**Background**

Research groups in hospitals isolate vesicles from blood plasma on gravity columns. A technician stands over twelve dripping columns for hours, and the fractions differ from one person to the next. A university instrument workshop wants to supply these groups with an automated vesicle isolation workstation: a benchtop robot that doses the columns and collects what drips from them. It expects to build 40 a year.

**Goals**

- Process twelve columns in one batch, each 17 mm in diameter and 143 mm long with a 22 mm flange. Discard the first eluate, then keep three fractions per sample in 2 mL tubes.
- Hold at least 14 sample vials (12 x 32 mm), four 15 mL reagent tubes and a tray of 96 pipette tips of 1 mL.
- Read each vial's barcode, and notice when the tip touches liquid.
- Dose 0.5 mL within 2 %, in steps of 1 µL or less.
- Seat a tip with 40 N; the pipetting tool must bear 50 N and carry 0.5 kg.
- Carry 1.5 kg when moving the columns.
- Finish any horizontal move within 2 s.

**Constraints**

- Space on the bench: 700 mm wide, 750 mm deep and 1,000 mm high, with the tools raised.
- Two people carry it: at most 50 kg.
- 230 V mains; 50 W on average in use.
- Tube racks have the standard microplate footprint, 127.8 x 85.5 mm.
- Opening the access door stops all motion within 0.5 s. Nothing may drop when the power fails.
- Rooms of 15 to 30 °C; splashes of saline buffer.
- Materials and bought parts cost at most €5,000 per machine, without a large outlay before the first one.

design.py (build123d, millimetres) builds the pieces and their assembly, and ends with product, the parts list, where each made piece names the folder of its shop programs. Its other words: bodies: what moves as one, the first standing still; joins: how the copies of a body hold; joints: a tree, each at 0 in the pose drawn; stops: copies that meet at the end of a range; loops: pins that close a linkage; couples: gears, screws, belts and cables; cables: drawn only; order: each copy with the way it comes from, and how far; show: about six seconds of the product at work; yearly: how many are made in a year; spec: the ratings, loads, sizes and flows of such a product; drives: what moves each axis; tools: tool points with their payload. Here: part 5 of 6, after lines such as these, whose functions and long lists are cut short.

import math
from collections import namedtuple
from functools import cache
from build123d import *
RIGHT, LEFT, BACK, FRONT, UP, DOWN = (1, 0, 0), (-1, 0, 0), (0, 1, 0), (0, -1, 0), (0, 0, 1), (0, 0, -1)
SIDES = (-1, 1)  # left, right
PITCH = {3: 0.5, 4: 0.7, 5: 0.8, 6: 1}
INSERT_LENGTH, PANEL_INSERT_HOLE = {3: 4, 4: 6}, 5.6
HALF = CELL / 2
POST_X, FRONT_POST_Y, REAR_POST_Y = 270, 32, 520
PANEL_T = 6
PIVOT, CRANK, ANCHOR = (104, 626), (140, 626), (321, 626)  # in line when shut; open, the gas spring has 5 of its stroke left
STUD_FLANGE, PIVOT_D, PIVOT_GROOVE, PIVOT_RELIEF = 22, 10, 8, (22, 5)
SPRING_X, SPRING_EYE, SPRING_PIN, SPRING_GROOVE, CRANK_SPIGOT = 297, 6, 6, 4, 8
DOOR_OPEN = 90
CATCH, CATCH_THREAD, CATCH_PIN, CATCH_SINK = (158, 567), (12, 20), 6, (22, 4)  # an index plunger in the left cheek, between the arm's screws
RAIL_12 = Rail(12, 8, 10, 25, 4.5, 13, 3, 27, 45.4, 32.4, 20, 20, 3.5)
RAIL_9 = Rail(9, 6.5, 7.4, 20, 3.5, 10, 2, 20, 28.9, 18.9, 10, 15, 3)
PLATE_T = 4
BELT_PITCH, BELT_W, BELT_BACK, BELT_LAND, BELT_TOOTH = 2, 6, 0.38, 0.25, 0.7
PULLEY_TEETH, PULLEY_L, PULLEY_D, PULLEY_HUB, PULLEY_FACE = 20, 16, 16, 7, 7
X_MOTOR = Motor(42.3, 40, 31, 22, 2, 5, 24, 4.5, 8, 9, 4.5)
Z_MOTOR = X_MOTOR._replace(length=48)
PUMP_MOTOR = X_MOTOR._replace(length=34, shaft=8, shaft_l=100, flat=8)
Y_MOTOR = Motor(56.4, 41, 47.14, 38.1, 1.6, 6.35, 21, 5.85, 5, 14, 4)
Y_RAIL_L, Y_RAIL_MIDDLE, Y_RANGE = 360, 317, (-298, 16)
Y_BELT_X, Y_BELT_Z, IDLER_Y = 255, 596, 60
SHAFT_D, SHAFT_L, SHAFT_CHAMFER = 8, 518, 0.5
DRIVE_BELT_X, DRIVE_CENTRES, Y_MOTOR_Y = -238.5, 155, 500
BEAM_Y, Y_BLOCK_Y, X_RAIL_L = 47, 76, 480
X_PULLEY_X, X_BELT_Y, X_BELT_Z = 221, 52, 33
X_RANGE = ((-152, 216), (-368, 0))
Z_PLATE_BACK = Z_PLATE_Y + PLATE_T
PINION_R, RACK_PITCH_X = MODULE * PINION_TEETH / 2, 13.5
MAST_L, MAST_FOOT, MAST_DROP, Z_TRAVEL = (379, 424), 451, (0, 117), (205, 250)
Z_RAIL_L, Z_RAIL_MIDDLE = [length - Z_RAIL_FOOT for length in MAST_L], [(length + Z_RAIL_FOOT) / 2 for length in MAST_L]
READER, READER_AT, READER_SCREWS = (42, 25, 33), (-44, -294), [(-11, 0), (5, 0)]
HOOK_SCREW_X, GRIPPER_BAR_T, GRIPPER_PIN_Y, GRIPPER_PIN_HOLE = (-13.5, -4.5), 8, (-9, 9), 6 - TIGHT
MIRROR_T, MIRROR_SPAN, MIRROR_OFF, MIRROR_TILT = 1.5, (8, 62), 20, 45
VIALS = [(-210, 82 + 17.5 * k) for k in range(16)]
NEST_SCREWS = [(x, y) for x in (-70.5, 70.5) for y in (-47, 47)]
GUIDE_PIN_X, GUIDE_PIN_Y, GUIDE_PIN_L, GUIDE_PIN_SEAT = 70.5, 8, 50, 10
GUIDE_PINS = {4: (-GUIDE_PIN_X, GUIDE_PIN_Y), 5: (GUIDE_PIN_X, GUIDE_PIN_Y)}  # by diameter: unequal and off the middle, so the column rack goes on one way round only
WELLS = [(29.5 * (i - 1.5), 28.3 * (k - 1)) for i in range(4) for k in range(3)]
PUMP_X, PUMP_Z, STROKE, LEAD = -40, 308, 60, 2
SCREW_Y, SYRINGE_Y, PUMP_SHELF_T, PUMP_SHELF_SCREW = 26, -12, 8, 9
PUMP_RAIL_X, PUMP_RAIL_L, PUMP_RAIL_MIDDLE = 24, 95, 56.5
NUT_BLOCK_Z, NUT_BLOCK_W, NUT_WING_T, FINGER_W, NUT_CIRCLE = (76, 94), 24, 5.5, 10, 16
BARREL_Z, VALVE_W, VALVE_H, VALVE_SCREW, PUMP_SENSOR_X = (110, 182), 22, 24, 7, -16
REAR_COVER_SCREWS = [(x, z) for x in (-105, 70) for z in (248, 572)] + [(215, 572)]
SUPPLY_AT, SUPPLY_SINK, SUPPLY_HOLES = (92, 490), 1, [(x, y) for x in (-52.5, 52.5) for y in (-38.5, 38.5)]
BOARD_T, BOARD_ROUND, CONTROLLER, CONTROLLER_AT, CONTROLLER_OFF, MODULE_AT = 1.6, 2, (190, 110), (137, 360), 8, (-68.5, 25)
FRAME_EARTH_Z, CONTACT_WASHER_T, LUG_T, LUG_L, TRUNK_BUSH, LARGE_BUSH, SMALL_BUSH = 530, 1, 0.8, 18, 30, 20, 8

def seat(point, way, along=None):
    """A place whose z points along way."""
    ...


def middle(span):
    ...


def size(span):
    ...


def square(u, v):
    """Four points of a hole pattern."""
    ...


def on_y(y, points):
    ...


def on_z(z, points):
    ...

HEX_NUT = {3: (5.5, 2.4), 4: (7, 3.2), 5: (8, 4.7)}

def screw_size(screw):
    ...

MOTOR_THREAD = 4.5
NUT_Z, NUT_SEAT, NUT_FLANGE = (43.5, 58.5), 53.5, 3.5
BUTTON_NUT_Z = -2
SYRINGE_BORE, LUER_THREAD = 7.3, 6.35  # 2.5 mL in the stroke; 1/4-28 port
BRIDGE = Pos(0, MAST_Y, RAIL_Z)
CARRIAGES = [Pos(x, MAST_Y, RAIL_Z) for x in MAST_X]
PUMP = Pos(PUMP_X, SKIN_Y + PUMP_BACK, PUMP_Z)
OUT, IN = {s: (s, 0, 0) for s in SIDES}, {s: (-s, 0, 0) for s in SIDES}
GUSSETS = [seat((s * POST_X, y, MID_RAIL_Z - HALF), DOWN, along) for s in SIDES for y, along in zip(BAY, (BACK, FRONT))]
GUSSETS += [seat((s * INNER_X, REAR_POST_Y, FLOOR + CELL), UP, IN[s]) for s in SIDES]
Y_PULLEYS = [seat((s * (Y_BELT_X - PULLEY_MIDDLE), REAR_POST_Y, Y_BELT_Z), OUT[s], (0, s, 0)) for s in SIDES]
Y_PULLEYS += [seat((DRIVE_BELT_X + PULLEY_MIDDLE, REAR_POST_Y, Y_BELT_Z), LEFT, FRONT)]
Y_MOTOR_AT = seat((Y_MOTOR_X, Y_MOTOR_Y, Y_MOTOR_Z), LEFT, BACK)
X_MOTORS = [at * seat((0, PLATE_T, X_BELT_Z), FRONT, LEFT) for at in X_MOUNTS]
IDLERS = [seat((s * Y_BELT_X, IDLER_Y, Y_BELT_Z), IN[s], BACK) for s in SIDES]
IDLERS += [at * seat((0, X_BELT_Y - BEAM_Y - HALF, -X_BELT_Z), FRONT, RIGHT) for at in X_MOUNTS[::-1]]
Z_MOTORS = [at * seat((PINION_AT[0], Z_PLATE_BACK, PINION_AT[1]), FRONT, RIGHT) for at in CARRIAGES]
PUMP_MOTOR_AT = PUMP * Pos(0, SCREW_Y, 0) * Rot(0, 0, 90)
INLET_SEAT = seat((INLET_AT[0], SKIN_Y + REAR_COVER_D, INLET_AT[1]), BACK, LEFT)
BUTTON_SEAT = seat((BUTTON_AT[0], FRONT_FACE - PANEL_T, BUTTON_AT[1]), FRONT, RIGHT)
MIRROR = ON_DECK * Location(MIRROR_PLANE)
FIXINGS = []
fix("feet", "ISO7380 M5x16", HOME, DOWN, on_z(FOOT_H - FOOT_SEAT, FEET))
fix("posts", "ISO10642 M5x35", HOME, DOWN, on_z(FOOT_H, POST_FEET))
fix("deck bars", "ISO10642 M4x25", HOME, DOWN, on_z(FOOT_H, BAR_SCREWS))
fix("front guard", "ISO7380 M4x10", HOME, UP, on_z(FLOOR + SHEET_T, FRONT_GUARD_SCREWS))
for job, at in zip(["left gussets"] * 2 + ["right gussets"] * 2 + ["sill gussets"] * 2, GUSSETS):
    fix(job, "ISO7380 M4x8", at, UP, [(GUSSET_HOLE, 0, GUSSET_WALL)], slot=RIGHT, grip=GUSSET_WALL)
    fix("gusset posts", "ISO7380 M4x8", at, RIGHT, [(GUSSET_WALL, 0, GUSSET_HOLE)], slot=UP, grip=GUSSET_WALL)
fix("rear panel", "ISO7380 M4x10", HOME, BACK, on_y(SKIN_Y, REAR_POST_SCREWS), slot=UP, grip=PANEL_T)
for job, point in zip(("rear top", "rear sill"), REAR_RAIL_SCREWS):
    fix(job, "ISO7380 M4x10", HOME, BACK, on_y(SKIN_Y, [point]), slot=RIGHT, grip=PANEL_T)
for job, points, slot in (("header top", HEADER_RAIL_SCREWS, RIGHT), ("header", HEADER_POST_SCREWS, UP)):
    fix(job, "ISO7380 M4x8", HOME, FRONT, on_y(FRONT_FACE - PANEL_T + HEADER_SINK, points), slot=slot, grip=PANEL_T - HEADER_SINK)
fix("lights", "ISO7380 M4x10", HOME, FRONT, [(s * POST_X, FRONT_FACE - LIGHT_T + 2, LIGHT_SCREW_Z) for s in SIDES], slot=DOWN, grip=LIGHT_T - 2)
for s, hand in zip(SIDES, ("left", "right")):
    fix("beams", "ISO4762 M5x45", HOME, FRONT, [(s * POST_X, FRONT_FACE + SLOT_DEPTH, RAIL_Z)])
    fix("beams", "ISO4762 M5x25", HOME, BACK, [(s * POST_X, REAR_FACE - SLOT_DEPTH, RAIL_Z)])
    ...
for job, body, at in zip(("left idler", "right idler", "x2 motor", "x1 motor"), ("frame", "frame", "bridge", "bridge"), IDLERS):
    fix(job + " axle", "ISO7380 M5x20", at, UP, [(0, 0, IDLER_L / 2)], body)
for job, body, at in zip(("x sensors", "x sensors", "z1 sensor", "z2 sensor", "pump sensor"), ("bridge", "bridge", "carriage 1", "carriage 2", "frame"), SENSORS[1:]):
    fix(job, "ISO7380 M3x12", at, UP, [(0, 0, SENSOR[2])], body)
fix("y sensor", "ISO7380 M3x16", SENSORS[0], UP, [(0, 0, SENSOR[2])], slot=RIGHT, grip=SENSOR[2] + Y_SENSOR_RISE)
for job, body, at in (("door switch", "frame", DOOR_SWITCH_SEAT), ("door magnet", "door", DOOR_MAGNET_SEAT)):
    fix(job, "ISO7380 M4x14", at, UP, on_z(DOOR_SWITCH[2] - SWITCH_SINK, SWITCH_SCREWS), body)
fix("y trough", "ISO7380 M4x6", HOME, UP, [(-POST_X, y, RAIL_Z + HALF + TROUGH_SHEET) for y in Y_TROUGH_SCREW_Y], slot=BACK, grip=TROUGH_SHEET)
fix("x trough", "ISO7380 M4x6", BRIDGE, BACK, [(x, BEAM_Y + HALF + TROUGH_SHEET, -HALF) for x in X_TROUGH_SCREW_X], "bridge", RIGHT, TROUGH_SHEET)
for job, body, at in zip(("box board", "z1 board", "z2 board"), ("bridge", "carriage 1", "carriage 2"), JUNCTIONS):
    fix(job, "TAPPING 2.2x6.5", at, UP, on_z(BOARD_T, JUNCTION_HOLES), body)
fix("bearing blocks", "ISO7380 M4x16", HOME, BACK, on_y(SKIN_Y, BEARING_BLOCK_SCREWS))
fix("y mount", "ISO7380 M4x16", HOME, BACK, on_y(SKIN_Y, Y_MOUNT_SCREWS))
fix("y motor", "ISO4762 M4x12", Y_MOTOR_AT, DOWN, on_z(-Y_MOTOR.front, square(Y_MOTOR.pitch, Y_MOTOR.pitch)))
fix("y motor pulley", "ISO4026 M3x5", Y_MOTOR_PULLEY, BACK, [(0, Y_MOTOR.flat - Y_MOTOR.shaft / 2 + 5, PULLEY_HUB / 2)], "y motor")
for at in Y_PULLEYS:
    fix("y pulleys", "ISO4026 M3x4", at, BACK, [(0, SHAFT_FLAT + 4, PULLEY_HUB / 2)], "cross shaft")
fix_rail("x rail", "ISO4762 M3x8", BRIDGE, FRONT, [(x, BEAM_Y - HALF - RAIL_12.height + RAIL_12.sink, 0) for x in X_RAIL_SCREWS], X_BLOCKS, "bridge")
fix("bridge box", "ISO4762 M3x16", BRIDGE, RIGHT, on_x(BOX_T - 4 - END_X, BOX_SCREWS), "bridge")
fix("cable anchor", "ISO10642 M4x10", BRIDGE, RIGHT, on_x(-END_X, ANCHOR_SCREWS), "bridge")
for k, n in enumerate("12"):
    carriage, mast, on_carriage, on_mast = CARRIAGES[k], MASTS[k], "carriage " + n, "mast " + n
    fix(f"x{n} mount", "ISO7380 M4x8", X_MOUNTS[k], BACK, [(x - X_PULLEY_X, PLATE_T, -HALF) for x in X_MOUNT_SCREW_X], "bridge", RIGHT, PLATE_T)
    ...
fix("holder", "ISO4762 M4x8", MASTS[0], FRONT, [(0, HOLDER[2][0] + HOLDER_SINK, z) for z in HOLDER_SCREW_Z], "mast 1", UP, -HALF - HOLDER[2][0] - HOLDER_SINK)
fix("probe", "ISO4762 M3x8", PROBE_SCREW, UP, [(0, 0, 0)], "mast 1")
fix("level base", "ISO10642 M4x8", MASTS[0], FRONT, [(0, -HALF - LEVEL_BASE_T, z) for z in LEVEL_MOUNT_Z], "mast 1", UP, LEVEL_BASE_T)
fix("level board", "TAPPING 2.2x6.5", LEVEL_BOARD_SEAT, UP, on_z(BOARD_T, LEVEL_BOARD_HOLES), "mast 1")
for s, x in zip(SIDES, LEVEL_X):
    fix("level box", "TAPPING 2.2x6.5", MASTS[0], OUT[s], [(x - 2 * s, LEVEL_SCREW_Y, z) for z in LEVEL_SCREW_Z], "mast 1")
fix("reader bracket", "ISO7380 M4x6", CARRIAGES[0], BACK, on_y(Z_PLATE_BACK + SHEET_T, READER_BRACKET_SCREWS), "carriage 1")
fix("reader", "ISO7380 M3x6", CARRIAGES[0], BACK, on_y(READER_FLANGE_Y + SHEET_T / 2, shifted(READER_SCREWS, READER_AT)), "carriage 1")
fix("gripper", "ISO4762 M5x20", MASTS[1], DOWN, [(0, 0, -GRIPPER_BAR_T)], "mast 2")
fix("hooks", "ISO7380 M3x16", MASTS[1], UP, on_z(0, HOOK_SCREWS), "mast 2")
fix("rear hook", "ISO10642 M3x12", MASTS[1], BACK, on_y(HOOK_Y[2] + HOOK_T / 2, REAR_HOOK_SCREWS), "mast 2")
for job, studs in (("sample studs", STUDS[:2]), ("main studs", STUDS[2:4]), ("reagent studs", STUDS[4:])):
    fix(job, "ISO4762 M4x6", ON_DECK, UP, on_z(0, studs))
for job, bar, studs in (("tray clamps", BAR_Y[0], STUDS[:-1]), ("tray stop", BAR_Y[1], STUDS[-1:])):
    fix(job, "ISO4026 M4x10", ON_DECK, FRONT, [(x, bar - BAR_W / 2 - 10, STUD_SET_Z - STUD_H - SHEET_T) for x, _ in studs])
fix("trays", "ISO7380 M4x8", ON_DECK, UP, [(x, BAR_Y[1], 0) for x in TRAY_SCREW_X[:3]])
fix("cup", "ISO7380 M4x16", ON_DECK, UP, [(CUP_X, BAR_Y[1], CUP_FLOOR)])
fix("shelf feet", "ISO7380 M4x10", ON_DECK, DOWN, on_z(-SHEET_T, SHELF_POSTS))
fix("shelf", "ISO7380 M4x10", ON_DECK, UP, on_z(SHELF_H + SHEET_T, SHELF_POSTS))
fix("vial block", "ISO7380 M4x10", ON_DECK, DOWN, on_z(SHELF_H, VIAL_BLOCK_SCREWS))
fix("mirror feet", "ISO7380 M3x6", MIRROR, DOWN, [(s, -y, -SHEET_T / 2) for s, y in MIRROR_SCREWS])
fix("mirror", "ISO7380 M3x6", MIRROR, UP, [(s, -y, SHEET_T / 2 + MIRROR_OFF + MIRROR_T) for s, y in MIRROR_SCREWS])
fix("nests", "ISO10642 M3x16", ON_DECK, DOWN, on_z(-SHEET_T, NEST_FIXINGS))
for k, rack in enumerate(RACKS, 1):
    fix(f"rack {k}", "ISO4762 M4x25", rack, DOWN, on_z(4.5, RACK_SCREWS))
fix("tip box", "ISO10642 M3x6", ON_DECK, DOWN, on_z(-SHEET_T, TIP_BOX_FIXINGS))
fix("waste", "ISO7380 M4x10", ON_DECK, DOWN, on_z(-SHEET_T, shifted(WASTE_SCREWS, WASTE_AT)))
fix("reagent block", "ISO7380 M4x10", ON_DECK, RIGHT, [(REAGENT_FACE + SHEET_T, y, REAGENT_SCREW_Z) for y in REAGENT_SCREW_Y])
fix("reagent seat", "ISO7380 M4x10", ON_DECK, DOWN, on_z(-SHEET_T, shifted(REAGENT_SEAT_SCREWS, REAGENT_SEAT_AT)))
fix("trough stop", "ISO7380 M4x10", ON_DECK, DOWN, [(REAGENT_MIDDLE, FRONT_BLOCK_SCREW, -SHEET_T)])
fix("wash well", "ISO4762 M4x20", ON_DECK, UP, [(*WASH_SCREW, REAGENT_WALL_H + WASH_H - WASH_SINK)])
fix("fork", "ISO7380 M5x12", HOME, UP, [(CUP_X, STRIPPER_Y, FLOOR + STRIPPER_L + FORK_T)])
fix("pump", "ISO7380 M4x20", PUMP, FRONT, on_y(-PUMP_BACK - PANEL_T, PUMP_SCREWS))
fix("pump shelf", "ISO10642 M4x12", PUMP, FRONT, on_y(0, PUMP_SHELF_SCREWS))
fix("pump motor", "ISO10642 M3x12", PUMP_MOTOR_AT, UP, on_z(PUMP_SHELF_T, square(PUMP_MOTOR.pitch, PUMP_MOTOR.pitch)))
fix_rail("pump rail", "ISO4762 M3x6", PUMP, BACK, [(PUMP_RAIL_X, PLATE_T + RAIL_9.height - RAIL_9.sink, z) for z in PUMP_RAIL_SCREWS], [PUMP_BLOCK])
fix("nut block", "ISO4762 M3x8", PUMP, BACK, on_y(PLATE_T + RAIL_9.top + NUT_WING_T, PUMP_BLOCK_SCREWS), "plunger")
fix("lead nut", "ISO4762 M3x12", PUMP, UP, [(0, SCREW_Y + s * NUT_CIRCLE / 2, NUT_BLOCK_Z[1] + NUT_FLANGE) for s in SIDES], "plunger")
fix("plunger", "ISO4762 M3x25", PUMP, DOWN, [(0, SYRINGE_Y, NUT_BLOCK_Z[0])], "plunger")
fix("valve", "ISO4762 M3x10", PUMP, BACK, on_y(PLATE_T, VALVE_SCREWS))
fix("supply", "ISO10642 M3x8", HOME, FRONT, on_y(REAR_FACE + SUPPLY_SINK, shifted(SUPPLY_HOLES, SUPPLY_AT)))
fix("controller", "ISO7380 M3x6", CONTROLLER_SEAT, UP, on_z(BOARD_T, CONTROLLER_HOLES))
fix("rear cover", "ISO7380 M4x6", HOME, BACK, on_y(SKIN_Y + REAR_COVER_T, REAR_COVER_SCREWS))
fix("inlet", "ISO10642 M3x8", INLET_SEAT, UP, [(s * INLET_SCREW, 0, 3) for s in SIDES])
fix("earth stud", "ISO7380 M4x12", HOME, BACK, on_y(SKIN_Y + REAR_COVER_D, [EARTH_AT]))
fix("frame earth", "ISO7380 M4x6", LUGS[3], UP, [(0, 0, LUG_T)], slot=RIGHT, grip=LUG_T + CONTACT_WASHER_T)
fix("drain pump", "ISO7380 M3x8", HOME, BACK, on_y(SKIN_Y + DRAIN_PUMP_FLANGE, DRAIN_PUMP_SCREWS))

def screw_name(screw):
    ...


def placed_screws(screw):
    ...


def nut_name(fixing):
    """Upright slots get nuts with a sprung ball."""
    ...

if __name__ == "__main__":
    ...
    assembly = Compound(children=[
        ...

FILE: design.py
        *placed_screws("ISO7380 M4x20"),  # Button screw M4x20
        *placed_screws("ISO7380 M4x30"),  # Button screw M4x30
        *placed_screws("ISO7380 M5x12"),  # Button screw M5x12
        *placed_screws("ISO7380 M5x14"),  # Button screw M5x14
        *placed_screws("ISO7380 M5x16"),  # Button screw M5x16
        *placed_screws("ISO7380 M5x20"),  # Button screw M5x20
        *placed_screws("ISO7380 M5x40"),  # Button screw M5x40
        *placed_screws("TAPPING 2.2x6.5"),  # Tapping screw 2.2x6.5
    ])


# ---- Product ----

def copies(name, *numbers):
    return [f"{name}-{n}" for n in numbers]


def first(count, name):
    return copies(name, *range(1, count + 1))


def numbered(fixings, name):
    """Pairs each fixing with the name of its copy."""
    names = [name(fixing) for fixing in fixings]
    return [(fixing, f"{names[k]}-{names[:k + 1].count(names[k])}") for k, fixing in enumerate(fixings)]


SCREW_COPIES = numbered(FIXINGS, lambda fixing: screw_name(fixing.screw))
NUT_COPIES = numbered([fixing for fixing in FIXINGS if fixing.nut is not None], nut_name)


def where(at):
    return [round(v, 3) for v in at.position]


def way_of(at):
    return [round(v, 4) for v in at.z_axis.direction]


def made(material, finish, *names, **more):
    return {name: {"folder": name.lower().replace(" ", "_"), "material": material, "finish": finish, **more} for name in names}


def bought(name, material, finish, grams, threads=(), **more):
    return {"bought": name, "material": material, "finish": finish, "grams": grams, **({"threads": list(threads)} if threads else {}), **more}


def thread(d, start, way, length, pitch=None, male=False):
    return {"male": male, "d": d, "pitch": pitch or PITCH[d], "from": list(start), "to": [a + b * length for a, b in zip(start, way)]}


def motor_pieces(axis, name, motor, grams):
    holes = [] if motor is Y_MOTOR else [thread(3, point, DOWN, MOTOR_THREAD) for point in on_z(0, square(motor.pitch, motor.pitch))]
    return {f"{axis} motor caps": bought(name, "die-cast aluminium", "black paint" if motor is Y_MOTOR else "aluminium", grams[0], holes), f"{axis} motor stator": bought(name, "laminated steel", "black paint", grams[1])}


def rail_pieces(axis, rail, length):
    name = f"profile rail and carriage miniature {rail.width}, {'long' if rail is RAIL_12 else 'standard'}, {length} long"
    holes = [thread(3, point, DOWN, rail.deep) for point in on_z(rail.top, square(rail.along, rail.across))]
    per_mm, grams = (0.65, 54) if rail is RAIL_12 else (0.38, 16)
    return {f"{axis} rail": bought(name, "bearing steel", "ground steel", round(per_mm * length)), f"{axis} block": bought(name, "bearing steel", "ground steel", grams, holes)}


def pulley_piece(bore):
    return bought(f"timing pulley GT2, 20 teeth, 6 mm belt, bore {bore}", "aluminium 6061", "aluminium", 6, [thread(3, (0, bore / 2, PULLEY_HUB / 2), BACK, (PULLEY_D - bore) / 2)])


def belt_piece(centres, kind):
    length = 2 * centres + PULLEY_TEETH * BELT_PITCH
    return bought(f"timing belt round-tooth 2 mm, 6 wide, {kind}, {length} long", "rubber", "black rubber", round(length / 125), flexible=True)


def put(names, way=UP, travel=80):
    return [{"put": names.split(", ") if isinstance(names, str) else names, "from": list(way), "travel": travel}]


def bring(names, *path):
    return [{"put": names, "path": [list(move) for move in path]}]


def screw_in(*jobs):
    steps = {}
    for fixing, name in SCREW_COPIES:
        if fixing.job in jobs:
            steps.setdefault((jobs.index(fixing.job), tuple(way_of(fixing.at)), screw_size(fixing.screw)[2]), []).append(name)
    return [step for (_, way, length), names in sorted(steps.items()) for step in put(names, way, length + 4)]


def screw_rail(job, aside):
    return screw_in(job) + [{**step, "aside": aside} for step in screw_in(job + ", hidden")]


def screw_gussets(*jobs):
    """Their screws leave the corner at a slant."""
    corner = lambda fixing: min(GUSSETS, key=lambda at: (at.position - fixing.at.position).length)
    slant = lambda at: [round(v, 3) for v in (at * Pos(60, 0, 60)).position - at.position]
    return [step for fixing, name in SCREW_COPIES if fixing.job in jobs for step in bring([name], [8.5 * v for v in way_of(fixing.at)], slant(corner(fixing)))]


def screw_from_above(job):
    return [step for fixing, name in SCREW_COPIES if fixing.job == job for step in bring([name], [45 * v for v in way_of(fixing.at)], (0, 0, 300))]


def slide_nuts(way, travel, *jobs):
    return put([name for fixing, name in NUT_COPIES if fixing.job in jobs], way, travel)


def group(name, *steps):
    return [{"group": name, "steps": [step for some in steps for step in some]}]


def in_turn(*steps):
    return [step for some in steps for step in some]


def fasteners(body):
    return [name for fixing, name in SCREW_COPIES + NUT_COPIES if fixing.body == body]


def hinge(name, on, at, **more):
    return {"name": name, "type": "hinge", "on": on, "moves": name, "at": where(at), "axis": way_of(at), **more}


def slide(name, on, moves, at, axis, span, **more):
    return {"name": name, "type": "slide", "on": on, "moves": moves, "at": where(at), "axis": list(axis), "range": list(span), **more}


WHITE, BLACK, DARK, GREY, CLEAR_PLASTIC = "#f3f3ef plastic", "#18181a plastic", "#3a3a3c plastic", "#6c6c6a plastic", "clear"
BLACK_METAL, BRIGHT_METAL, BLUE_METAL = "#18181a anodised aluminium", "#a4c2e2 anodised aluminium", "#8494b8 anodised aluminium"
BLUE_PAINT, MAGENTA = "#8494b8 paint", "#f0349c plastic"
PROFILE, ALUMINIUM, STAINLESS, ACETAL, LAMINATE = "aluminium 6063-T6", "aluminium 6061-T6", "stainless steel 304", "acetal (POM)", "phenolic laminate"
X_MOTOR_NAME, Z_MOTOR_NAME = "NEMA stepper motor 17, 42 x 40, D shaft 5, 0.42 N m, 1.2 A", "NEMA stepper motor 17, 42 x 48, D shaft 5, 0.55 N m, 1.2 A, with spring brake 0.7 N m, 24 V 4 W"
Y_MOTOR_NAME, PUMP_MOTOR_NAME = "NEMA stepper motor 23, 56 x 41, D shaft 6.35, 0.55 N m, 1.5 A", "lead screw stepper motor 17 x 34, Tr8 x 2, 100 long, 0.26 N m, 0.8 A"
SPRING_NAME, BUTTON_NAME = "gas spring with eyes 6/15, stroke 80, length 225, 165 N", "panel push button 22 mm, latching, flush, 5 A, lit 24 V"
IDLER_NAME, SYRINGE_NAME = "toothed idler GT2, 20 teeth, on shielded ball bearings, bore 5", "glass syringe 2.5 mL, 60 mm stroke, PTFE seal, 1/4-28"
INLET_NAME, TIPS_NAME = "IEC appliance inlet with switch and fuse, C14, 10 A, screwed", "tray of 96 conductive pipette tips 1 mL"

PIECES = {
    **made(LAMINATE, WHITE, "Base", "Side panel", "Left side panel", "Rear panel", "Header", "Left cheek", "Right cheek", "Pump frame"),
    **made(PROFILE, BLACK_METAL, "Front post", "Rear post", "Cross rail", "Side rail", "Bridge beam", "Mast", "Gripper mast"),
    **made(PROFILE, BRIGHT_METAL, "Handle"),
    **made(ALUMINIUM, BRIGHT_METAL, "Z plate", "Right end plate", "X motor plate"),
    **made(ALUMINIUM, BLUE_METAL, "Left end plate"),
    **made(ALUMINIUM, BLACK_METAL, "Handle cap", "Idler block", "Bearing block", "Y motor mount", "Pinion guard", "Gripper bar", "Front hook", "Middle hook", "Rear hook", "Deck bar", "Shelf post"),
    **made(ALUMINIUM, "aluminium", "Handle plug", "Pump plate", "Pump shelf", "Nut block"),
    **made("aluminium 5052-H32", BRIGHT_METAL, "Reader bracket"),
    **made("aluminium 5052-H32", "aluminium", "Rear cover"),
    **made("aluminium 5052-H32", BLACK_METAL, "X trough", "Y trough", "Front guard"),
    **made(STAINLESS, "#18181a paint", "Stripper post"),
    **made(STAINLESS, BLUE_PAINT, "Door arm", "Main tray", "Trough", "Trough floor", "Tray stud"),
    **made("aluminium 5052-H32", BLUE_PAINT, "Sample tray", "Reagent tray", "Shelf"),
    **made(STAINLESS, "stainless steel", "Crank stud", "Anchor stud", "Stop stud", "Stripper fork"),
    **made("stainless steel 316", "stainless steel", "Probe tube", "Thrust ring", "Clamp sleeve", "Tip cone"),
    **made(STAINLESS, "chrome", "Mirror"),
    **made("mild steel S235", "zinc steel", "Y nut strip", "Z nut strip", "Gripper nut strip"),
    **made("steel C45", "ground steel", "Cross shaft"),
    **made("steel C45", "blackened steel", "Rack", "Gripper rack"),
    **made("brass C360", "brass", "Pinion", "Pivot stud"),
    **made(ACETAL, BLACK, "Probe holder", "Vial block", "Nest", "Rack base", "Rack top", "Reagent block", "Reagent seat", "Trough stop", "Cup", "Waste vessel"),
    **made("PVC", GREY, "Left guide", "Right guide"),
    **made("PA12", DARK, "Left hinge cover", "Right hinge cover", "Bridge box", "Probe cover", "Gripper cover"),
    **made("PA12", BLACK, "Light clip", "Sensor riser", "Y clamp", "X clamp", "Cable anchor", "Mast cap", "Tip box"),
    **made("PA12", GREY, "Level box", "Level base", "Wash well"),
    **made("PA12", WHITE, "Column rack"),
    **made("acrylic", CLEAR_PLASTIC, "Pane", "Tip chute", "Chute floor"),
    **made("rubber EPDM", "black rubber", "Pane gasket", "Door pad"),
    **made("FR4", "green plastic", "Controller", "Bridge board", "Carriage board", "Level board"),
    **motor_pieces("X", X_MOTOR_NAME, X_MOTOR, (53, 223)),
    **motor_pieces("Y", Y_MOTOR_NAME, Y_MOTOR, (95, 349)),
    **motor_pieces("Z", Z_MOTOR_NAME, Z_MOTOR, (53, 313)),
    **motor_pieces("Pump", PUMP_MOTOR_NAME, PUMP_MOTOR, (54, 160)),
    "X motor shaft": bought(X_MOTOR_NAME, "stainless steel 303", "ground steel", 4),
    "Y motor shaft": bought(Y_MOTOR_NAME, "stainless steel 303", "ground steel", 6),
    "Z motor shaft": bought(Z_MOTOR_NAME, "stainless steel 303", "ground steel", 4),
    "Z motor brake": bought(Z_MOTOR_NAME, "steel", "zinc steel", 170),
    "Lead screw": bought(PUMP_MOTOR_NAME, STAINLESS, "steel", 35, [thread(8, (0, 0, 3), UP, 97, LEAD, True)]),
    "Lead nut": bought(PUMP_MOTOR_NAME, "brass", "brass", 14, [thread(8, (0, 0, NUT_Z[0]), UP, size(NUT_Z), LEAD)]),
    **rail_pieces("X", RAIL_12, X_RAIL_L),
    **rail_pieces("Y", RAIL_12, Y_RAIL_L),
    **rail_pieces("Z", RAIL_9, Z_RAIL_L[0]),
    **rail_pieces("Gripper", RAIL_9, Z_RAIL_L[1]),
    **rail_pieces("Pump", RAIL_9, PUMP_RAIL_L),
    "Shaft pulley": pulley_piece(SHAFT_D),
    "Y motor pulley": pulley_piece(Y_MOTOR.shaft),
    "X pulley": pulley_piece(X_MOTOR.shaft),
    "Idler": bought(IDLER_NAME, "aluminium 6061", "aluminium", 3),
    "Idler sleeve": bought(IDLER_NAME, "bearing steel", "steel", 2),
    "Idler shim": bought("shim ring 5 x 8 x 0.5", "steel", "steel", 0.1),
    "Shaft shim": bought("shim ring 8 x 10.5 x 0.5", "steel", "steel", 0.1),
    "Drive belt": belt_piece(DRIVE_CENTRES, "endless"),
    "Y belt": belt_piece(REAR_POST_Y - IDLER_Y, "open"),
    "X belt": belt_piece(2 * X_PULLEY_X, "open"),
    "Shaft bearing outer": {"bought": "BEARING 688"},
    "Shaft bearing inner": {"bought": "BEARING 688"},
    "Pinion bearing outer": {"bought": "BEARING 695"},
    "Pinion bearing inner": {"bought": "BEARING 695"},
    "Gas spring tube": bought(SPRING_NAME, "mild steel S235", "black paint", 64),
    "Gas spring rod": bought(SPRING_NAME, "steel C35", "chrome", 31),
    "Foot": bought("rubber foot 38 x 20, screw hole M6, 36 kg", "rubber", "black rubber", 23),
    "Buffer": bought("rubber buffer 10 x 9.5 with steel washer, screw hole M3", "rubber", "black rubber", 1),
    "Stop ring": bought("rubber buffer ring 10 x 18 x 6, 60 Shore A", "rubber NBR", "black rubber", 1.3),
    "Bumper": {"bought": "FOOT 6x2"},
    "Gusset": bought("corner bracket 20 x 20 for profile 20", "die-cast aluminium", "#18181a paint", 7),
    "Light bar": bought("LED bar 24 V 3 W, magenta diffuser, self-adhesive, 506 long", "PC", MAGENTA, 45),
    "Button body": bought(BUTTON_NAME, STAINLESS, "stainless steel", 29, [thread(22, (0, 0, 0), DOWN, 16, 1, True)]),
    "Button": bought(BUTTON_NAME, STAINLESS, "stainless steel", 5),
    "Button nut": bought(BUTTON_NAME, "nickel brass", "nickel", 5, [thread(22, (0, 0, BUTTON_NUT_Z), DOWN, 3, 1)]),
    "Sensor": bought("reflective light sensor 24 V 20 mA, NPN, 20 x 10 x 8", "PBT", BLACK, 4),
    "Door switch": bought("coded magnetic safety switch, two contacts 24 V 0.4 A, on within 5 mm, off beyond 15 mm, 36 x 26 x 13", "PBT", BLACK, 25),
    "Door magnet": bought("coded magnet for a safety switch, 36 x 26 x 13", "PBT", BLACK, 20),
    "Door catch": bought("index plunger M12 x 20, pin 6, stroke 6, knob 21, stainless", "stainless steel 303", "stainless steel", 40, [thread(CATCH_THREAD[0], (0, 0, 0), DOWN, CATCH_THREAD[1], 1.75, True)]),
    "Probe union": bought("straight compression union with ferrules, tubes 5 and 3.2, bore 1.6, 10 bar", "stainless steel 316", "stainless steel", 15),
    "Solder tag": bought("solder tag M3, straight", "brass", "tin", 0.1),
    "Reader": bought("barcode reader 5 V 1 W, serial port of 3.3 V logic, 42 x 25 x 33", "zinc", "#7c8088 paint", 60, [thread(3, point, FRONT, 5) for point in on_y(0, READER_SCREWS)]),
    "Syringe barrel": bought(SYRINGE_NAME, "glass", CLEAR_PLASTIC, 14, [thread(LUER_THREAD, (0, 0, size(BARREL_Z)), UP, 6, 0.907, True)]),
    "Syringe plunger": bought(SYRINGE_NAME, "stainless steel 316", "stainless steel", 13, [thread(3, (0, 0, 0), UP, 8.5)]),
    "Valve": bought("3/2 solenoid valve 24 V 2.5 W, PTFE, ports 1/4-28", "PTFE", WHITE, 70, [thread(LUER_THREAD, (0, SYRINGE_Y, 0), UP, 6, 0.907)] + [thread(3, (s * VALVE_SCREW, 0, VALVE_H / 2), FRONT, 7) for s in SIDES]),
    "Drain pump": bought("peristaltic pump 24 V 5 W, 60 mL/min", "ABS", DARK, 110),
    "Hose barb": bought("hose barb fitting M5, hose 4 mm, straight, PP", "PP", WHITE, 1, [thread(5, (0, 0, 0), DOWN, 5, male=True)]),
    "Power supply": bought("enclosed power supply 24 V 108 W, 4.5 A, 129 x 97 x 30, with terminal cover", "aluminium", "aluminium", 340, [thread(3, point, UP, 3.5) for point in on_z(0, SUPPLY_HOLES)]),
    "Mains inlet": bought(INLET_NAME, "PA6", BLACK, 28),
    "Mains rocker": bought(INLET_NAME, "PC", "red plastic", 1.5),
    "Toothed washer": bought("toothed lock washer DIN 6798 A 4.3", "stainless steel 304", "stainless steel", 0.2),
    "Contact washer": bought("toothed contact washer for earthing, 4.1 x 14 x 1", "stainless steel 304", "stainless steel", 1.1),
    "Earth lug": bought("ring cable lug 4.3, for 1.5 mm2, uninsulated", "copper", "tin", 0.7),
    **{f"{name} grommet": bought(f"push-in rubber grommet sleeve, hole {hole}", "rubber EPDM", "black rubber", hole / 12) for name, hole in (("Trunk", TRUNK_BUSH), ("Large", LARGE_BUSH), ("Small", SMALL_BUSH))},
    "Knob": bought("knurled screw M4 x 10, head 16", "PA6", BLACK, 3, [thread(4, (0, 0, 0), DOWN, 10, male=True)]),
    "Mirror standoff": bought("hexagon standoff M3 x 20, female-female, 5.5 across flats, brass", "brass", "nickel", 3, [thread(3, (0, 0, 0), UP, MIRROR_OFF)]),
    "Board standoff": bought("male-female hexagon standoff M3 x 8 + 6, 5.5 across flats, brass", "brass", "nickel", 2, [thread(3, (0, 0, CONTROLLER_OFF), DOWN, 6), thread(3, (0, 0, 0), DOWN, PANEL_T, male=True)]),
    "Panel insert": bought("knurled press-in insert M4 x 6 for thermosets, hole 5.6", "brass", "brass", 0.6, [thread(4, (0, 0, 0), DOWN, PANEL_T)]),
    "Tip": bought("conductive pipette tip 1 mL", "PP", BLACK, 0.8),
    "Tip tray": bought(TIPS_NAME, "PP", MAGENTA, 35, prop=True),
    "Racked tips": bought(TIPS_NAME, "PP", BLACK, 76, prop=True),
    "Vial": bought("sample vial 2 mL, 12 x 32", "PP", "#d8d8d8 plastic", 1.5, prop=True),
    "Collection tube": bought("collection tube 2 mL", "PP", "#d8d8d8 plastic", 1.2, prop=True),
    "Column": bought("size-exclusion column for 500 uL, 17 x 143", "PP", "#d4d4d4 plastic", 18, prop=True),
    "Slot nut M4": bought("T-slot nut for profile 20, slot 6, M4, with sprung ball and toothed shoulders, steel", "mild steel", "zinc steel", 3, [thread(4, (0, 0, 1.3), DOWN, 4.4)]),
    **{f"Hammer nut M{d}": bought(f"hammer nut for profile 20, slot 6, M{d}, with toothed shoulders, steel", "mild steel", "zinc steel", 1.2, [thread(d, (0, 0, 1.3), DOWN, 4.4)]) for d in (3, 4)},
    **{f"Nut M{d}": {"bought": f"ISO4032 M{d}"} for d in HEX_NUT},
    **{f"Insert M{d}": {"bought": f"INSERT M{d}x{length}"} for d, length in INSERT_LENGTH.items()},
    **{screw_name(fixing.screw): {"bought": fixing.screw, "finish": "zinc steel"} for fixing in FIXINGS},
    "Washer": {"bought": "ISO7089 M4"},
    "Pivot clip": {"bought": f"DIN6799 {PIVOT_GROOVE}"},
    "Spring clip": {"bought": f"DIN6799 {SPRING_GROOVE}"},
    "O-ring": {"bought": "ORING 3.5x1", "material": "rubber NBR"},
    **{f"{place} {pin}": bought(f"grooved guide pin {d} x {length}, grooves at one end", "stainless steel 303", "stainless steel", round(d * d * length / 160, 1))
       for place, length in (("Nest", GUIDE_PIN_L), ("Waste", 2 * GUIDE_PIN_SEAT)) for pin, d in zip(("pin", "key pin"), GUIDE_PINS)},
    "Gripper pin": {"bought": f"ISO2338 6x{2 * GRIPPER_BAR_T}"},
}


Lift = namedtuple("Lift", "mast strip rail rack blocks")
LIFTS = {1: Lift("Mast-1", "Z nut strip-1", "Z rail-1", "Rack-1", first(2, "Z block")),
         2: Lift("Gripper mast-1", "Gripper nut strip-1", "Gripper rail-1", "Gripper rack-1", first(2, "Gripper block"))}


def carriage_copies(n):
    shared = ("X block", "Z plate", "X clamp", "Left guide", "Right guide", "Pinion guard", "Z motor caps", "Z motor stator", "Z motor brake", "Pinion bearing outer", "Insert M3")
    return [f"{name}-{n}" for name in shared] + LIFTS[n].blocks + [f"Sensor-{n + 3}", f"Bumper-{n + 2}", f"Carriage board-{n}", f"Insert M4-{n + 8}"]


def mast_copies(n):
    return [*LIFTS[n][:-1], f"Mast cap-{n}", f"Buffer-{n + 4}"]


BODIES = {
    "frame": [],
    "door": ["Left cheek-1", "Right cheek-1", "Pane-1", "Handle-1", "Door magnet-1", "Door catch-1"] + first(12, "Washer") + [copy for name in ("Pane gasket", "Handle plug", "Handle cap", "Door arm", "Crank stud", "Spring clip", "Door pad") for copy in first(2, name)],
    "bridge": ["Bridge beam-1", "Left end plate-1", "Right end plate-1", "Bridge box-1", "Cable anchor-1", "X trough-1", "X rail-1", "Bridge board-1", "Large grommet-2", "Sensor-2", "Sensor-3", "Insert M4-7", "Insert M4-8"]
    + [copy for name in ("Y block", "Y clamp", "X motor plate", "X motor caps", "X motor stator", "X belt", "Nut M5", "Bumper") for copy in first(2, name)]
    + [copy for name in ("Idler sleeve", "Idler shim") for copy in copies(name, 3, 4)],
    "carriage 1": carriage_copies(1) + ["Probe cover-1", "Reader bracket-1", "Reader-1"],
    "carriage 2": carriage_copies(2) + ["Gripper cover-1"],
    "mast 1": mast_copies(1) + ["Probe holder-1", "Clamp sleeve-1", "Probe tube-1", "Thrust ring-1", "Probe union-1", "Solder tag-1", "Nut M3-3", "Tip cone-1", "O-ring-1", "O-ring-2", "Tip-1", "Level base-1", "Level board-1", "Level box-1"],
    "mast 2": mast_copies(2) + ["Gripper bar-1", "Gripper pin-1", "Gripper pin-2", "Front hook-1", "Middle hook-1", "Rear hook-1"],
    "cross shaft": ["Cross shaft-1"] + first(3, "Shaft pulley") + first(2, "Shaft bearing inner") + first(2, "Shaft shim"),
    "y motor": ["Y motor shaft-1", "Y motor pulley-1"],
    "plunger": ["Nut block-1", "Lead nut-1", "Pump block-1", "Syringe plunger-1"],
    "lead screw": ["Lead screw-1"],
    "button": ["Button-1"],
    "mains switch": ["Mains rocker-1"],
    **{name: [f"Idler-{n}"] for n, name in enumerate(("left idler", "right idler", "x1 idler", "x2 idler"), 1)},
    **{f"x{n} motor": [f"X motor shaft-{n}", f"X pulley-{n}"] for n in (1, 2)},
    **{f"z{n} motor": [f"Z motor shaft-{n}", f"Pinion-{n}", f"Pinion bearing inner-{n}"] for n in (1, 2)},
    **{f"{hand} spring {part}": [f"Gas spring {part}-{n}"] for n, hand in ((1, "left"), (2, "right")) for part in ("tube", "rod")},
}

JOINS = [
    *[[f"Light bar-{n}", f"Front post-{n}", "glue"] for n in (1, 2)],
    *[[f"Door pad-{n}", "Pane-1", "glue"] for n in (1, 2)],
    *[[f"Handle plug-{n}", "Handle-1", "glue"] for n in (1, 2)],
    *[[f"Crank stud-{n}", f"Door arm-{n}", "weld"] for n in (1, 2)],
    *[[f"Pivot clip-{n}", f"Pivot stud-{n}", "snap"] for n in (1, 2)],
    *[[f"Spring clip-{n}", stud, "snap"] for n, stud in enumerate(first(2, "Crank stud") + first(2, "Anchor stud"), 1)],
    *[[f"Bumper-{n}", on, "glue"] for n, on in enumerate(("Left end plate-1", "Right end plate-1", "Right guide-1", "Left guide-2"), 1)],
    # The inserts of nylon and acetal pieces are knurled, and melted in
    *[[f"Insert M4-{n}", on, "press"] for n, on in enumerate(["Left hinge cover-1"] * 3 + ["Right hinge cover-1"] * 3 + ["Cable anchor-1"] * 2 + ["Probe cover-1", "Gripper cover-1"], 1)],
    *[[f"Insert M3-{n}", on, "press"] for n, on in enumerate(["Probe cover-1", "Gripper cover-1"] + [nest for nest in first(4, "Nest") for _ in NEST_SCREWS] + ["Tip box-1"] * 2, 1)],
    *[[insert, "Rear panel-1", "press"] for insert in first(len(REAR_COVER_SCREWS), "Panel insert")],
    ["Trunk grommet-1", "Rear panel-1", "press"], ["Large grommet-1", "Rear panel-1", "press"], ["Large grommet-2", "Left end plate-1", "press"],
    *[[f"Small grommet-{n}", on, "press"] for n, on in enumerate(("Rear panel-1", "Pump plate-1", "Rear cover-1"), 1)],
    *[[f"Shaft bearing outer-{n}", f"Bearing block-{n}", "press"] for n in (1, 2)],
    *[[f"Shaft bearing inner-{n}", "Cross shaft-1", "press"] for n in (1, 2)],  # a push fit on the h6 shaft, held along it by the pulleys
    *[[f"Pinion bearing outer-{n}", f"Pinion guard-{n}", "press"] for n in (1, 2)],
    *[[f"Nest {pin}-{n}", f"Nest-{n}", "press"] for pin in ("pin", "key pin") for n in range(1, 5)],
    *[[f"Waste {pin}-1", "Waste vessel-1", "press"] for pin in ("pin", "key pin")],
    *[[pin, "Gripper bar-1", "press"] for pin in first(2, "Gripper pin")],
    ["Chute floor-1", "Tip chute-1", "glue"], ["Probe union-1", "Probe tube-1", "crimp"], ["Clamp sleeve-1", "Probe holder-1", "press"],
    ["Tip cone-1", "Probe tube-1", "weld"], ["Thrust ring-1", "Probe tube-1", "weld"], ["Tip-1", "O-ring-1", "press"], ["Trough floor-1", "Trough-1", "weld"],
    *[[f"Rack base-{n}", f"Nest-{n}", "rests"] for n in range(1, 5)],
    *[[tube, f"Rack top-{k // len(WELLS) + 1}", "rests"] for k, tube in enumerate(first(4 * len(WELLS), "Collection tube"))],
    *[[vial, "Vial block-1", "rests"] for vial in first(len(VIALS), "Vial")],
    *[[column, "Column rack-1", "rests"] for column in first(len(WELLS), "Column")],
    ["Column rack-1", "Waste vessel-1", "rests"], ["Tip tray-1", "Tip box-1", "rests"], ["Trough floor-1", "Reagent tray-1", "rests"], ["Tip chute-1", "Cup-1", "rests"],
]

Z_RANGE = [(drop - travel, drop) for drop, travel in zip(MAST_DROP, Z_TRAVEL)]
# Both carriages share one rail, so each has its whole range with the other parked. Fully raised, the tip, the hooks and a carried rack pass over
# the whole deck with the stripper's fork, and ahead of the pump. So the axes home from any place: both masts first, then the carriages, then the bridge.
# The gas springs balance the door: it needs 7.8, 10.9 and 11 N m at 30, 60 and 90 degrees, and they give 7.9, 12.1 and 11.9, within their friction of 1.4.
JOINTS = [
    slide("y", "frame", "bridge", BRIDGE * Pos(0, Y_BLOCK_Y, 0), BACK, Y_RANGE),
    slide("x1", "bridge", "carriage 1", CARRIAGES[0] * Pos(0, Z_PLATE_BACK, 0), RIGHT, X_RANGE[0]),
    slide("x2", "bridge", "carriage 2", CARRIAGES[1] * Pos(0, Z_PLATE_BACK, 0), RIGHT, X_RANGE[1], after={"x1": X_RANGE[0][0], "z2": Z_RANGE[1][1], "y": -40}),
    slide("z1", "carriage 1", "mast 1", CARRIAGES[0] * Pos(0, HALF, 0), UP, Z_RANGE[0], after={"x1": 58, "y": -142}),
    slide("z2", "carriage 2", "mast 2", CARRIAGES[1] * Pos(0, HALF, 0), UP, Z_RANGE[1], after={"y": -40}),
    slide("syringe", "frame", "plunger", PUMP * Pos(PUMP_RAIL_X, PLATE_T, middle(NUT_BLOCK_Z)), UP, (-STROKE, 0)),
    hinge("door", "frame", seat((0, *PIVOT), LEFT), range=[0, DOOR_OPEN], holds_by=["Gas spring rod-2", "Gas spring tube-2"]),  # both springs hold it open, its weight holds it shut
    hinge("cross shaft", "frame", Y_PULLEYS[1]),
    hinge("y motor", "frame", Y_MOTOR_AT),
    hinge("lead screw", "frame", PUMP_MOTOR_AT),
    *[hinge(name, on, at) for name, on, at in zip(("left idler", "right idler", "x1 idler", "x2 idler"), ("frame", "frame", "bridge", "bridge"), IDLERS)],
    *[hinge(f"x{n} motor", "bridge", X_MOTORS[n - 1]) for n in (1, 2)],
    *[hinge(f"z{n} motor", f"carriage {n}", Z_MOTORS[n - 1]) for n in (1, 2)],
    *[hinge(f"{hand} spring tube", "frame", seat((s * SPRING_X, *ANCHOR), RIGHT), range=[-5, 15]) for s, hand in zip(SIDES, ("left", "right"))],
    *[slide(f"{hand} spring rod", f"{hand} spring tube", f"{hand} spring rod", Pos(s * SPRING_X, *CRANK), FRONT, (-20, 40)) for s, hand in zip(SIDES, ("left", "right"))],
    slide("button", "frame", "button", BUTTON_SEAT, BACK, (0, 3)),
    hinge("mains switch", "frame", INLET_SEAT * seat((0, 14, 2), BACK), range=[0, 18]),
]

BELT_TURN = 360 / (PULLEY_TEETH * BELT_PITCH)
# The X and Y belts are open lengths whose ends meet in a clamp, drawn as closed loops
COUPLES = [
    {"follows": "cross shaft", "drive": "y", "ratio": BELT_TURN, "between": ["Shaft pulley-1", "Y clamp-1"], "belt": "Y belt-1"},
    {"follows": "left idler", "drive": "cross shaft", "between": ["Idler-1", "Shaft pulley-1"], "belt": "Y belt-1"},
    {"follows": "right idler", "drive": "y", "ratio": -BELT_TURN, "between": ["Idler-2", "Y clamp-2"], "belt": "Y belt-2"},
    {"follows": "y motor", "drive": "cross shaft", "between": ["Y motor pulley-1", "Shaft pulley-3"], "belt": "Drive belt-1"},
    *[{"follows": f"x{n} motor", "drive": f"x{n}", "ratio": BELT_TURN * (2 * n - 3), "between": [f"X pulley-{n}", f"X clamp-{n}"], "belt": f"X belt-{n}"} for n in (1, 2)],
    *[{"follows": f"x{n} idler", "drive": f"x{n} motor", "between": [f"Idler-{n + 2}", f"X pulley-{n}"], "belt": f"X belt-{n}"} for n in (1, 2)],
    *[{"follows": f"z{n} motor", "drive": f"z{n}", "ratio": -math.degrees(1 / PINION_R), "between": [f"Pinion-{n}", LIFTS[n].rack]} for n in (1, 2)],
    {"follows": "lead screw", "drive": "syringe", "ratio": -360 / LEAD, "between": ["Lead screw-1", "Lead nut-1"], "unit": True},
]

STOPS = [
    {"joint": "y", "at": Y_RANGE[0], "between": ["Y block-1", "Buffer-1"]}, {"joint": "y", "at": Y_RANGE[1], "between": ["Y block-1", "Buffer-2"]},
    {"joint": "x1", "at": X_RANGE[0][0], "between": ["Left guide-1", "Bumper-1"]}, {"joint": "x1", "at": X_RANGE[0][1], "between": ["Bumper-3", "Bumper-4"]},
    {"joint": "x2", "at": X_RANGE[1][0], "between": ["Bumper-4", "Bumper-3"]}, {"joint": "x2", "at": X_RANGE[1][1], "between": ["X block-2", "Bumper-2"]},
    *[{"joint": f"z{n}", "at": Z_RANGE[n - 1][0], "between": [f"Mast cap-{n}", LIFTS[n].blocks[1]]} for n in (1, 2)],
    *[{"joint": f"z{n}", "at": Z_RANGE[n - 1][1], "between": [f"Buffer-{n + 4}", LIFTS[n].blocks[0]]} for n in (1, 2)],
    {"joint": "syringe", "at": -STROKE, "between": ["Nut block-1", "Pump plate-1"]}, {"joint": "syringe", "at": 0, "between": ["Syringe plunger-1", "Syringe barrel-1"]},
    {"joint": "door", "at": 0, "between": ["Door pad-1", "Left side panel-1"]}, {"joint": "door", "at": DOOR_OPEN, "between": ["Left cheek-1", "Stop ring-1"]},
]

# Steppers are rated at half of their holding torque; a belt of 6 mm pulls 26 N. A Z brake holds 78 N.
# At 1.2 A rms a Z motor gives its 0.55 N m in every microstep: 55 N after the mesh, and 61 N with the mast's weight, for the 40 N that seat a tip slowly.
DRIVES = [
    {"joint": "y", "by": ["Y motor caps-1", "Y motor shaft-1"], "rated": 26, "peak": 52, "speed": 250},
    *[{"joint": f"x{n}", "by": [f"X motor caps-{n}", f"X motor shaft-{n}"], "rated": 26, "peak": 52, "speed": 250} for n in (1, 2)],
    *[{"joint": f"z{n}", "by": [f"Z motor caps-{n}", f"Z motor shaft-{n}"], "rated": 30, "peak": 55, "speed": 80, "brake": True} for n in (1, 2)],
    {"joint": "syringe", "by": ["Pump motor caps-1", "Lead screw-1"], "rated": 120, "peak": 200, "speed": 20},
]


def side_steps(n, s, hand):
    """Rails of one side wall, and that side's door arm with its gas spring."""
    return in_turn(
        group(f"{hand} mid rail", put(f"Side rail-{n}"), slide_nuts(FRONT, 470, f"{hand} gussets")),
        group(f"{hand} beam", put(f"Side rail-{n + 2}"), put(f"Y nut strip-{n}", FRONT, 470), slide_nuts(FRONT, 470, f"{hand} idler block", "y sensor" if s > 0 else "y trough"),
              put(f"Y rail-{n}, Y block-{n}", IN[s]), put(copies("Buffer", 2 * n - 1, 2 * n), IN[s]), screw_rail(f"{hand} rail", {f"Y block-{n}": [0, -60, 0]}),
              put(f"Idler block-{n}"), screw_in(f"{hand} idler block"), put(f"Idler shim-{n}", IN[s]), put(f"Idler-{n}, Idler sleeve-{n}", IN[s]), screw_in(f"{hand} idler axle")),
        put([f"@{hand} mid rail"], OUT[s]), put([f"@{hand} beam"], IN[s]),
        group(f"{hand} cheek", put(f"Door arm-{n}"), put(f"Crank stud-{n}", OUT[s]), put(f"Pivot stud-{n}", IN[s]), put(f"Pivot clip-{n}"),
              put(f"Gas spring tube-{n}, Gas spring rod-{n}", OUT[s]), put(f"Anchor stud-{n}", IN[s]), put(copies("Spring clip", n, n + 2)),
              put(f"{hand.title()} cheek-1", OUT[s]), screw_in(f"{hand} arm"), (put("Door magnet-1", RIGHT) + screw_in("door magnet") + put("Door catch-1", LEFT)) * (s < 0)),
        group(f"{hand} hinge cover", put(f"{hand.title()} hinge cover-1"), put(copies("Insert M4", *range(3 * n - 2, 3 * n + 1)), IN[s])),
    )


def carriage_steps(n, s, cover):
    """One X drive, carriage and mast, each built on the bench."""
    other, lift = 5 - n, LIFTS[n]
    return in_turn(
        group(f"x{n} drive", put(f"X motor caps-{n}, X motor stator-{n}, X motor shaft-{n}"), put(f"X motor plate-{n}", FRONT), screw_in(f"x{n} motor"),
              put(f"X pulley-{n}", FRONT), screw_in(f"x{n} pulley"), put(f"Idler shim-{other}", FRONT), put(f"Idler-{other}, Idler sleeve-{other}", FRONT),
              screw_in(f"x{n} motor axle"), put(f"Nut M5-{other - 2}", BACK)),
        group(f"z{n} plate", put(f"Z plate-{n}"), put(f"Z motor caps-{n}, Z motor stator-{n}, Z motor brake-{n}, Z motor shaft-{n}", BACK), screw_in(f"z{n} motor"),
              put(f"Pinion-{n}", FRONT), screw_in(f"z{n} pinion"), put(f"Sensor-{n + 3}", FRONT), screw_in(f"z{n} sensor")),
        group(f"z{n} guard", put(f"Pinion guard-{n}"), put(f"Pinion bearing outer-{n}, Pinion bearing inner-{n}", BACK)),
        group(f"z{n} cover", put(cover), put(f"Insert M4-{n + 8}, Insert M3-{n}", FRONT), bring([f"Carriage board-{n}"], (0, 0, -3), (0, -80, 0)), screw_in(f"z{n} board")),
        group(f"mast {n}", put(lift.mast), put(lift.strip, UP, 400), slide_nuts(UP, 400, f"z{n} spare", *(("holder", "level base") if s < 0 else ())),
              put([lift.rail] + lift.blocks, BACK), put(f"Buffer-{n + 4}", BACK), screw_rail(f"z{n} rail", {name: [0, 0, 35] for name in lift.blocks}),
              put(lift.rack, RIGHT), put(f"Mast cap-{n}"), screw_in(f"z{n} rack", f"z{n} cap", f"z{n} spare")),
    )


FROM_THE_TOP = ((0, -120, 0), (-60, 0, 0), (0, 0, 300))
ORDER = in_turn(
    put("Base-1"), put(first(4, "Foot"), DOWN), screw_in("feet"),
    put(first(2, "Front post") + first(2, "Rear post") + ["Stripper post-1"]), put(first(2, "Deck bar")), screw_in("posts", "deck bars"),
    slide_nuts(UP, 640, "gusset posts", "rear panel", "header", "lights", "side panels", "door stops", "frame earth"),
    side_steps(1, -1, "left"), side_steps(2, 1, "right"), screw_in("beams"), put("Sensor riser-1"), put("Sensor-1"), screw_in("y sensor"),
    group("front rail", put("Cross rail-1"), slide_nuts(RIGHT, 530, "header top")),
    group("rear rail", put("Cross rail-2"), slide_nuts(RIGHT, 530, "rear top")),
    group("sill", put("Cross rail-3"), slide_nuts(RIGHT, 530, "rear sill", "sill gussets")),
    put(["@front rail"]), put(["@rear rail"]), put(["@sill"], BACK),
    put(first(4, "Gusset"), DOWN), put(copies("Gusset", 5, 6)), screw_gussets("left gussets", "right gussets", "sill gussets", "gusset posts"),
    put("Left side panel-1", LEFT), put("Side panel-1", RIGHT), put("Contact washer-1", LEFT), put("Earth lug-4", LEFT), screw_in("side panels", "top rails", "frame earth"),

    group("shelf", put("Shelf-1"), put(first(4, "Shelf post"), DOWN), screw_in("shelf"), put("Vial block-1"), screw_in("vial block")),
    group("sample tray", put("Sample tray-1"), put(first(4, "Mirror standoff"), way_of(MIRROR)), put("Mirror-1", way_of(MIRROR)), screw_in("mirror feet", "mirror"),
          put(["@shelf"], RIGHT), screw_in("shelf feet"), put(copies("Tray stud", 1, 2), DOWN), screw_in("sample studs")),
    group("tip box", put("Tip box-1"), put(copies("Insert M3", 19, 20), DOWN)),
    group("main tray", put("Main tray-1"), put(first(4, "Nest") + ["Waste vessel-1"]), put(copies("Insert M3", *range(3, 19))), put(["@tip box"]), screw_in("nests", "tip box", "waste"),
          put(first(4, "Nest pin") + first(4, "Nest key pin") + ["Waste pin-1", "Waste key pin-1"]), put(first(2, "Hose barb"), BACK), put(copies("Tray stud", 3, 4), DOWN), screw_in("main studs")),
    group("trough", put("Trough-1"), put("Trough floor-1", DOWN)),
    group("reagent tray", put("Reagent tray-1"), put(copies("Tray stud", 5, 6, 7), DOWN), screw_in("reagent studs", "tray stop"), put("Trough stop-1, Reagent seat-1", UP, 150), screw_in("trough stop", "reagent seat"), put(["@trough"], UP, 150),
          put("Reagent block-1"), screw_in("reagent block"), put("Knob-1")),
    bring(["@sample tray"], (0, 0, 20), (120, 0, 0), (0, 0, 600)), put(["@main tray"], UP, 200), put(["@reagent tray"], UP, 200), put("Cup-1", UP, 160), screw_in("trays", "cup", "tray clamps"),
    put("Stripper fork-1, Wash well-1"), screw_in("fork", "wash well"), group("beaker", put("Tip chute-1"), put("Chute floor-1", DOWN)), bring(["@beaker"], (0, 0, 35), (60, 0, 0), (0, 0, 60), (0, -500, 0)),
    *[group(f"rack {n}", put(f"Rack base-{n}"), put(f"Rack top-{n}"), screw_in(f"rack {n}")) + put([f"@rack {n}"]) for n in range(1, 5)],
    put(first(4 * len(WELLS), "Collection tube") + first(len(VIALS), "Vial")), put("Tip tray-1, Racked tips-1", UP, 120), put("Column rack-1"), put(first(len(WELLS), "Column"), UP, 120),

    group("bridge box", put("Bridge box-1"), put("Bridge board-1", LEFT), screw_in("box board")),
    group("cable anchor", put("Cable anchor-1"), put(copies("Insert M4", 7, 8), RIGHT)),
    group("bridge", put("Bridge beam-1"), slide_nuts(RIGHT, 500, "x1 mount", "x2 mount", "x trough"), put("X rail-1, X block-1, X block-2", FRONT), screw_rail("x rail", {"X block-1": [60, 0, 0], "X block-2": [-60, 0, 0]}),
          put("Left end plate-1", LEFT), put("Right end plate-1", RIGHT), screw_in("end plates"), put("Bumper-1", RIGHT, 20), put("Bumper-2", FRONT, 30),
          put("Sensor-2", RIGHT, 20), put("Sensor-3", LEFT, 20), put("Y clamp-1, Large grommet-2", LEFT), put("Y clamp-2", RIGHT), screw_in("x sensors", "y clamps"),
          put(["@bridge box"], RIGHT), screw_in("bridge box")),
    put(["@bridge"], UP, 200), screw_in("bridge"),
    carriage_steps(1, -1, "Probe cover-1"), carriage_steps(2, 1, "Gripper cover-1"),
    *[bring([f"@z{n} plate"], *FROM_THE_TOP) for n in (1, 2)], screw_in("z plates"), put(["@z1 cover"], UP, 100), put(["@z2 cover"], UP, 100), screw_in("covers"),
    put(["@mast 1"], FRONT, 120), put(["@mast 2"], FRONT, 120), screw_in("masts"),
    put(first(2, "X clamp"), BACK, 50), screw_in("x1 clamp", "x2 clamp"),
    *[bring([f"@z{n} guard"], *FROM_THE_TOP) for n in (1, 2)], put(first(2, "Left guide") + first(2, "Right guide"), UP, 320), screw_in("guards", "guides"),
    put("Bumper-3", RIGHT, 20), put("Bumper-4", LEFT, 20),
    put(["@x1 drive"], BACK, 40), put(["@x2 drive"], BACK, 40), screw_in("x1 mount", "x2 mount"), [{"put": first(2, "X belt"), "in_place": "wound"}], put("X trough-1", BACK, 60), screw_in("x trough"),
    group("probe", put("Probe tube-1"), put("Thrust ring-1"), put("Tip cone-1", DOWN), [{"put": first(2, "O-ring"), "in_place": "opened"}]),
    group("holder", put("Probe holder-1"), put("Clamp sleeve-1", UP, 45)), put(["@holder"], FRONT), put("Level base-1", FRONT), screw_in("holder", "level base"), put(["@probe"], DOWN, 90), put("Probe union-1", UP, 30),
    group("probe screw", screw_in("probe"), put("Solder tag-1", BACK), put("Nut M3-3", BACK)), put(["@probe screw"], FRONT, 15), put("Tip-1", DOWN, 30),
    put("Level board-1", FRONT), screw_in("level board"), put("Level box-1", FRONT), screw_in("level box"),
    group("reader", put("Reader bracket-1"), put("Reader-1", FRONT), screw_in("reader")), put(["@reader"], BACK, 8), screw_in("reader bracket"),
    group("gripper", put("Gripper bar-1"), put(first(2, "Gripper pin")), put("Front hook-1, Middle hook-1", DOWN), put("Rear hook-1", BACK), screw_in("hooks", "rear hook")), put(["@gripper"], DOWN, 30), screw_in("gripper"),

    group("y drive", put("Y motor caps-1, Y motor stator-1, Y motor shaft-1"), put("Y motor pulley-1", LEFT), screw_in("y motor pulley"), put("Y motor mount-1", LEFT), screw_in("y motor")),
    *[group(f"bearing {n}", put(f"Bearing block-{n}"), put(f"Shaft bearing outer-{n}, Shaft bearing inner-{n}", OUT[s])) for n, s in zip((1, 2), SIDES)],
    group("cross shaft", put("Cross shaft-1"), put(["@bearing 1"], LEFT), put(["@bearing 2"], RIGHT), put("Shaft shim-1", LEFT), put("Shaft shim-2", RIGHT),
          put("Shaft pulley-3", LEFT), put("Shaft pulley-1", LEFT), put("Shaft pulley-2", RIGHT), screw_in("y pulleys")),
    group("pump drive", put("Pump motor caps-1, Pump motor stator-1, Lead screw-1"), put("Pump shelf-1", UP, 120), screw_in("pump motor")),
    group("pump", put("Pump plate-1"), put("Small grommet-2", FRONT), put("Pump rail-1, Pump block-1, Sensor-6", BACK), screw_rail("pump rail", {"Pump block-1": [0, 0, -40]}), screw_in("pump sensor"), put("Nut block-1", BACK), screw_in("nut block"),
          put(["@pump drive"], DOWN, 120), screw_in("pump shelf"), put("Lead nut-1"), screw_in("lead nut"),
          put("Syringe barrel-1, Syringe plunger-1", FRONT), bring(["Valve-1"], (0, 0, 7), (0, -60, 0)), screw_in("valve", "plunger")),
    group("rear cover", put("Rear cover-1"), put("Mains inlet-1, Mains rocker-1", BACK), screw_in("inlet", "earth stud"), put("Small grommet-3", DOWN),
          put(first(2, "Nut M3") + ["Toothed washer-1"], FRONT), *[put(name, FRONT) for name in ["Nut M4-1", *first(3, "Earth lug"), "Nut M4-2"]]),
    group("rear wall", put("Rear panel-1"), put(first(len(REAR_COVER_SCREWS), "Panel insert"), BACK), put(["@cross shaft"], FRONT), put(["@y drive"], FRONT), screw_in("bearing blocks", "y mount"), [{"put": ["Drive belt-1"], "in_place": "wound"}],  # endless: it is hung on the shaft before the blocks are screwed on
          put("Pump frame-1", BACK), put(["@pump"], BACK), put(["Power supply-1", "Drain pump-1", "Small grommet-1", "Large grommet-1", "Trunk grommet-1"] + first(6, "Board standoff"), BACK), put("Controller-1", BACK), screw_in("pump", "supply", "drain pump", "controller"),
          put(["@rear cover"], BACK), screw_in("rear cover")),
    put(["@rear wall"], BACK, 120), screw_in("rear panel", "rear top", "rear sill"), [{"put": first(2, "Y belt"), "in_place": "wound"}],
    put("Y trough-1", UP, 150), screw_in("y trough"), put(["@cable anchor"], LEFT), screw_in("cable anchor"),

    group("header", put("Header-1"), put("Button body-1, Button-1", FRONT), put("Button nut-1", BACK)), put(["@header"], FRONT), screw_in("header", "header top"),
    put(first(2, "Light bar"), FRONT), put(first(2, "Light clip"), FRONT), screw_in("lights"), put("Door switch-1", LEFT), screw_in("door switch"), put("Front guard-1"),
    *[bring([name], (0, 0, 90), (0, -200, 0)) for fixing, name in SCREW_COPIES if fixing.job == "front guard"],  # over the guard's wall
    group("handle", put("Handle-1"), put("Handle plug-1", LEFT), put("Handle plug-2", RIGHT)),
    *[group(f"stop {n}", put(f"Stop stud-{n}"), put(f"Stop ring-{n}", OUT[s], 20)) + put([f"@stop {n}"], OUT[s]) for n, s in zip((1, 2), SIDES)], screw_in("door stops"),
    put(["@left cheek"], LEFT), put(["@right cheek"], RIGHT), screw_in("door studs"), put(["@handle"], FRONT), put("Handle cap-1", LEFT), put("Handle cap-2", RIGHT), screw_in("handle"),
    group("pane", put("Pane-1"), put(first(2, "Door pad"), BACK)), put(first(2, "Pane gasket"), FRONT), put(["@pane"], FRONT), put(first(12, "Washer"), FRONT), screw_in("pane"),
    put(["@left hinge cover"], LEFT), put(["@right hinge cover"], RIGHT), screw_from_above("hinge covers"),
)
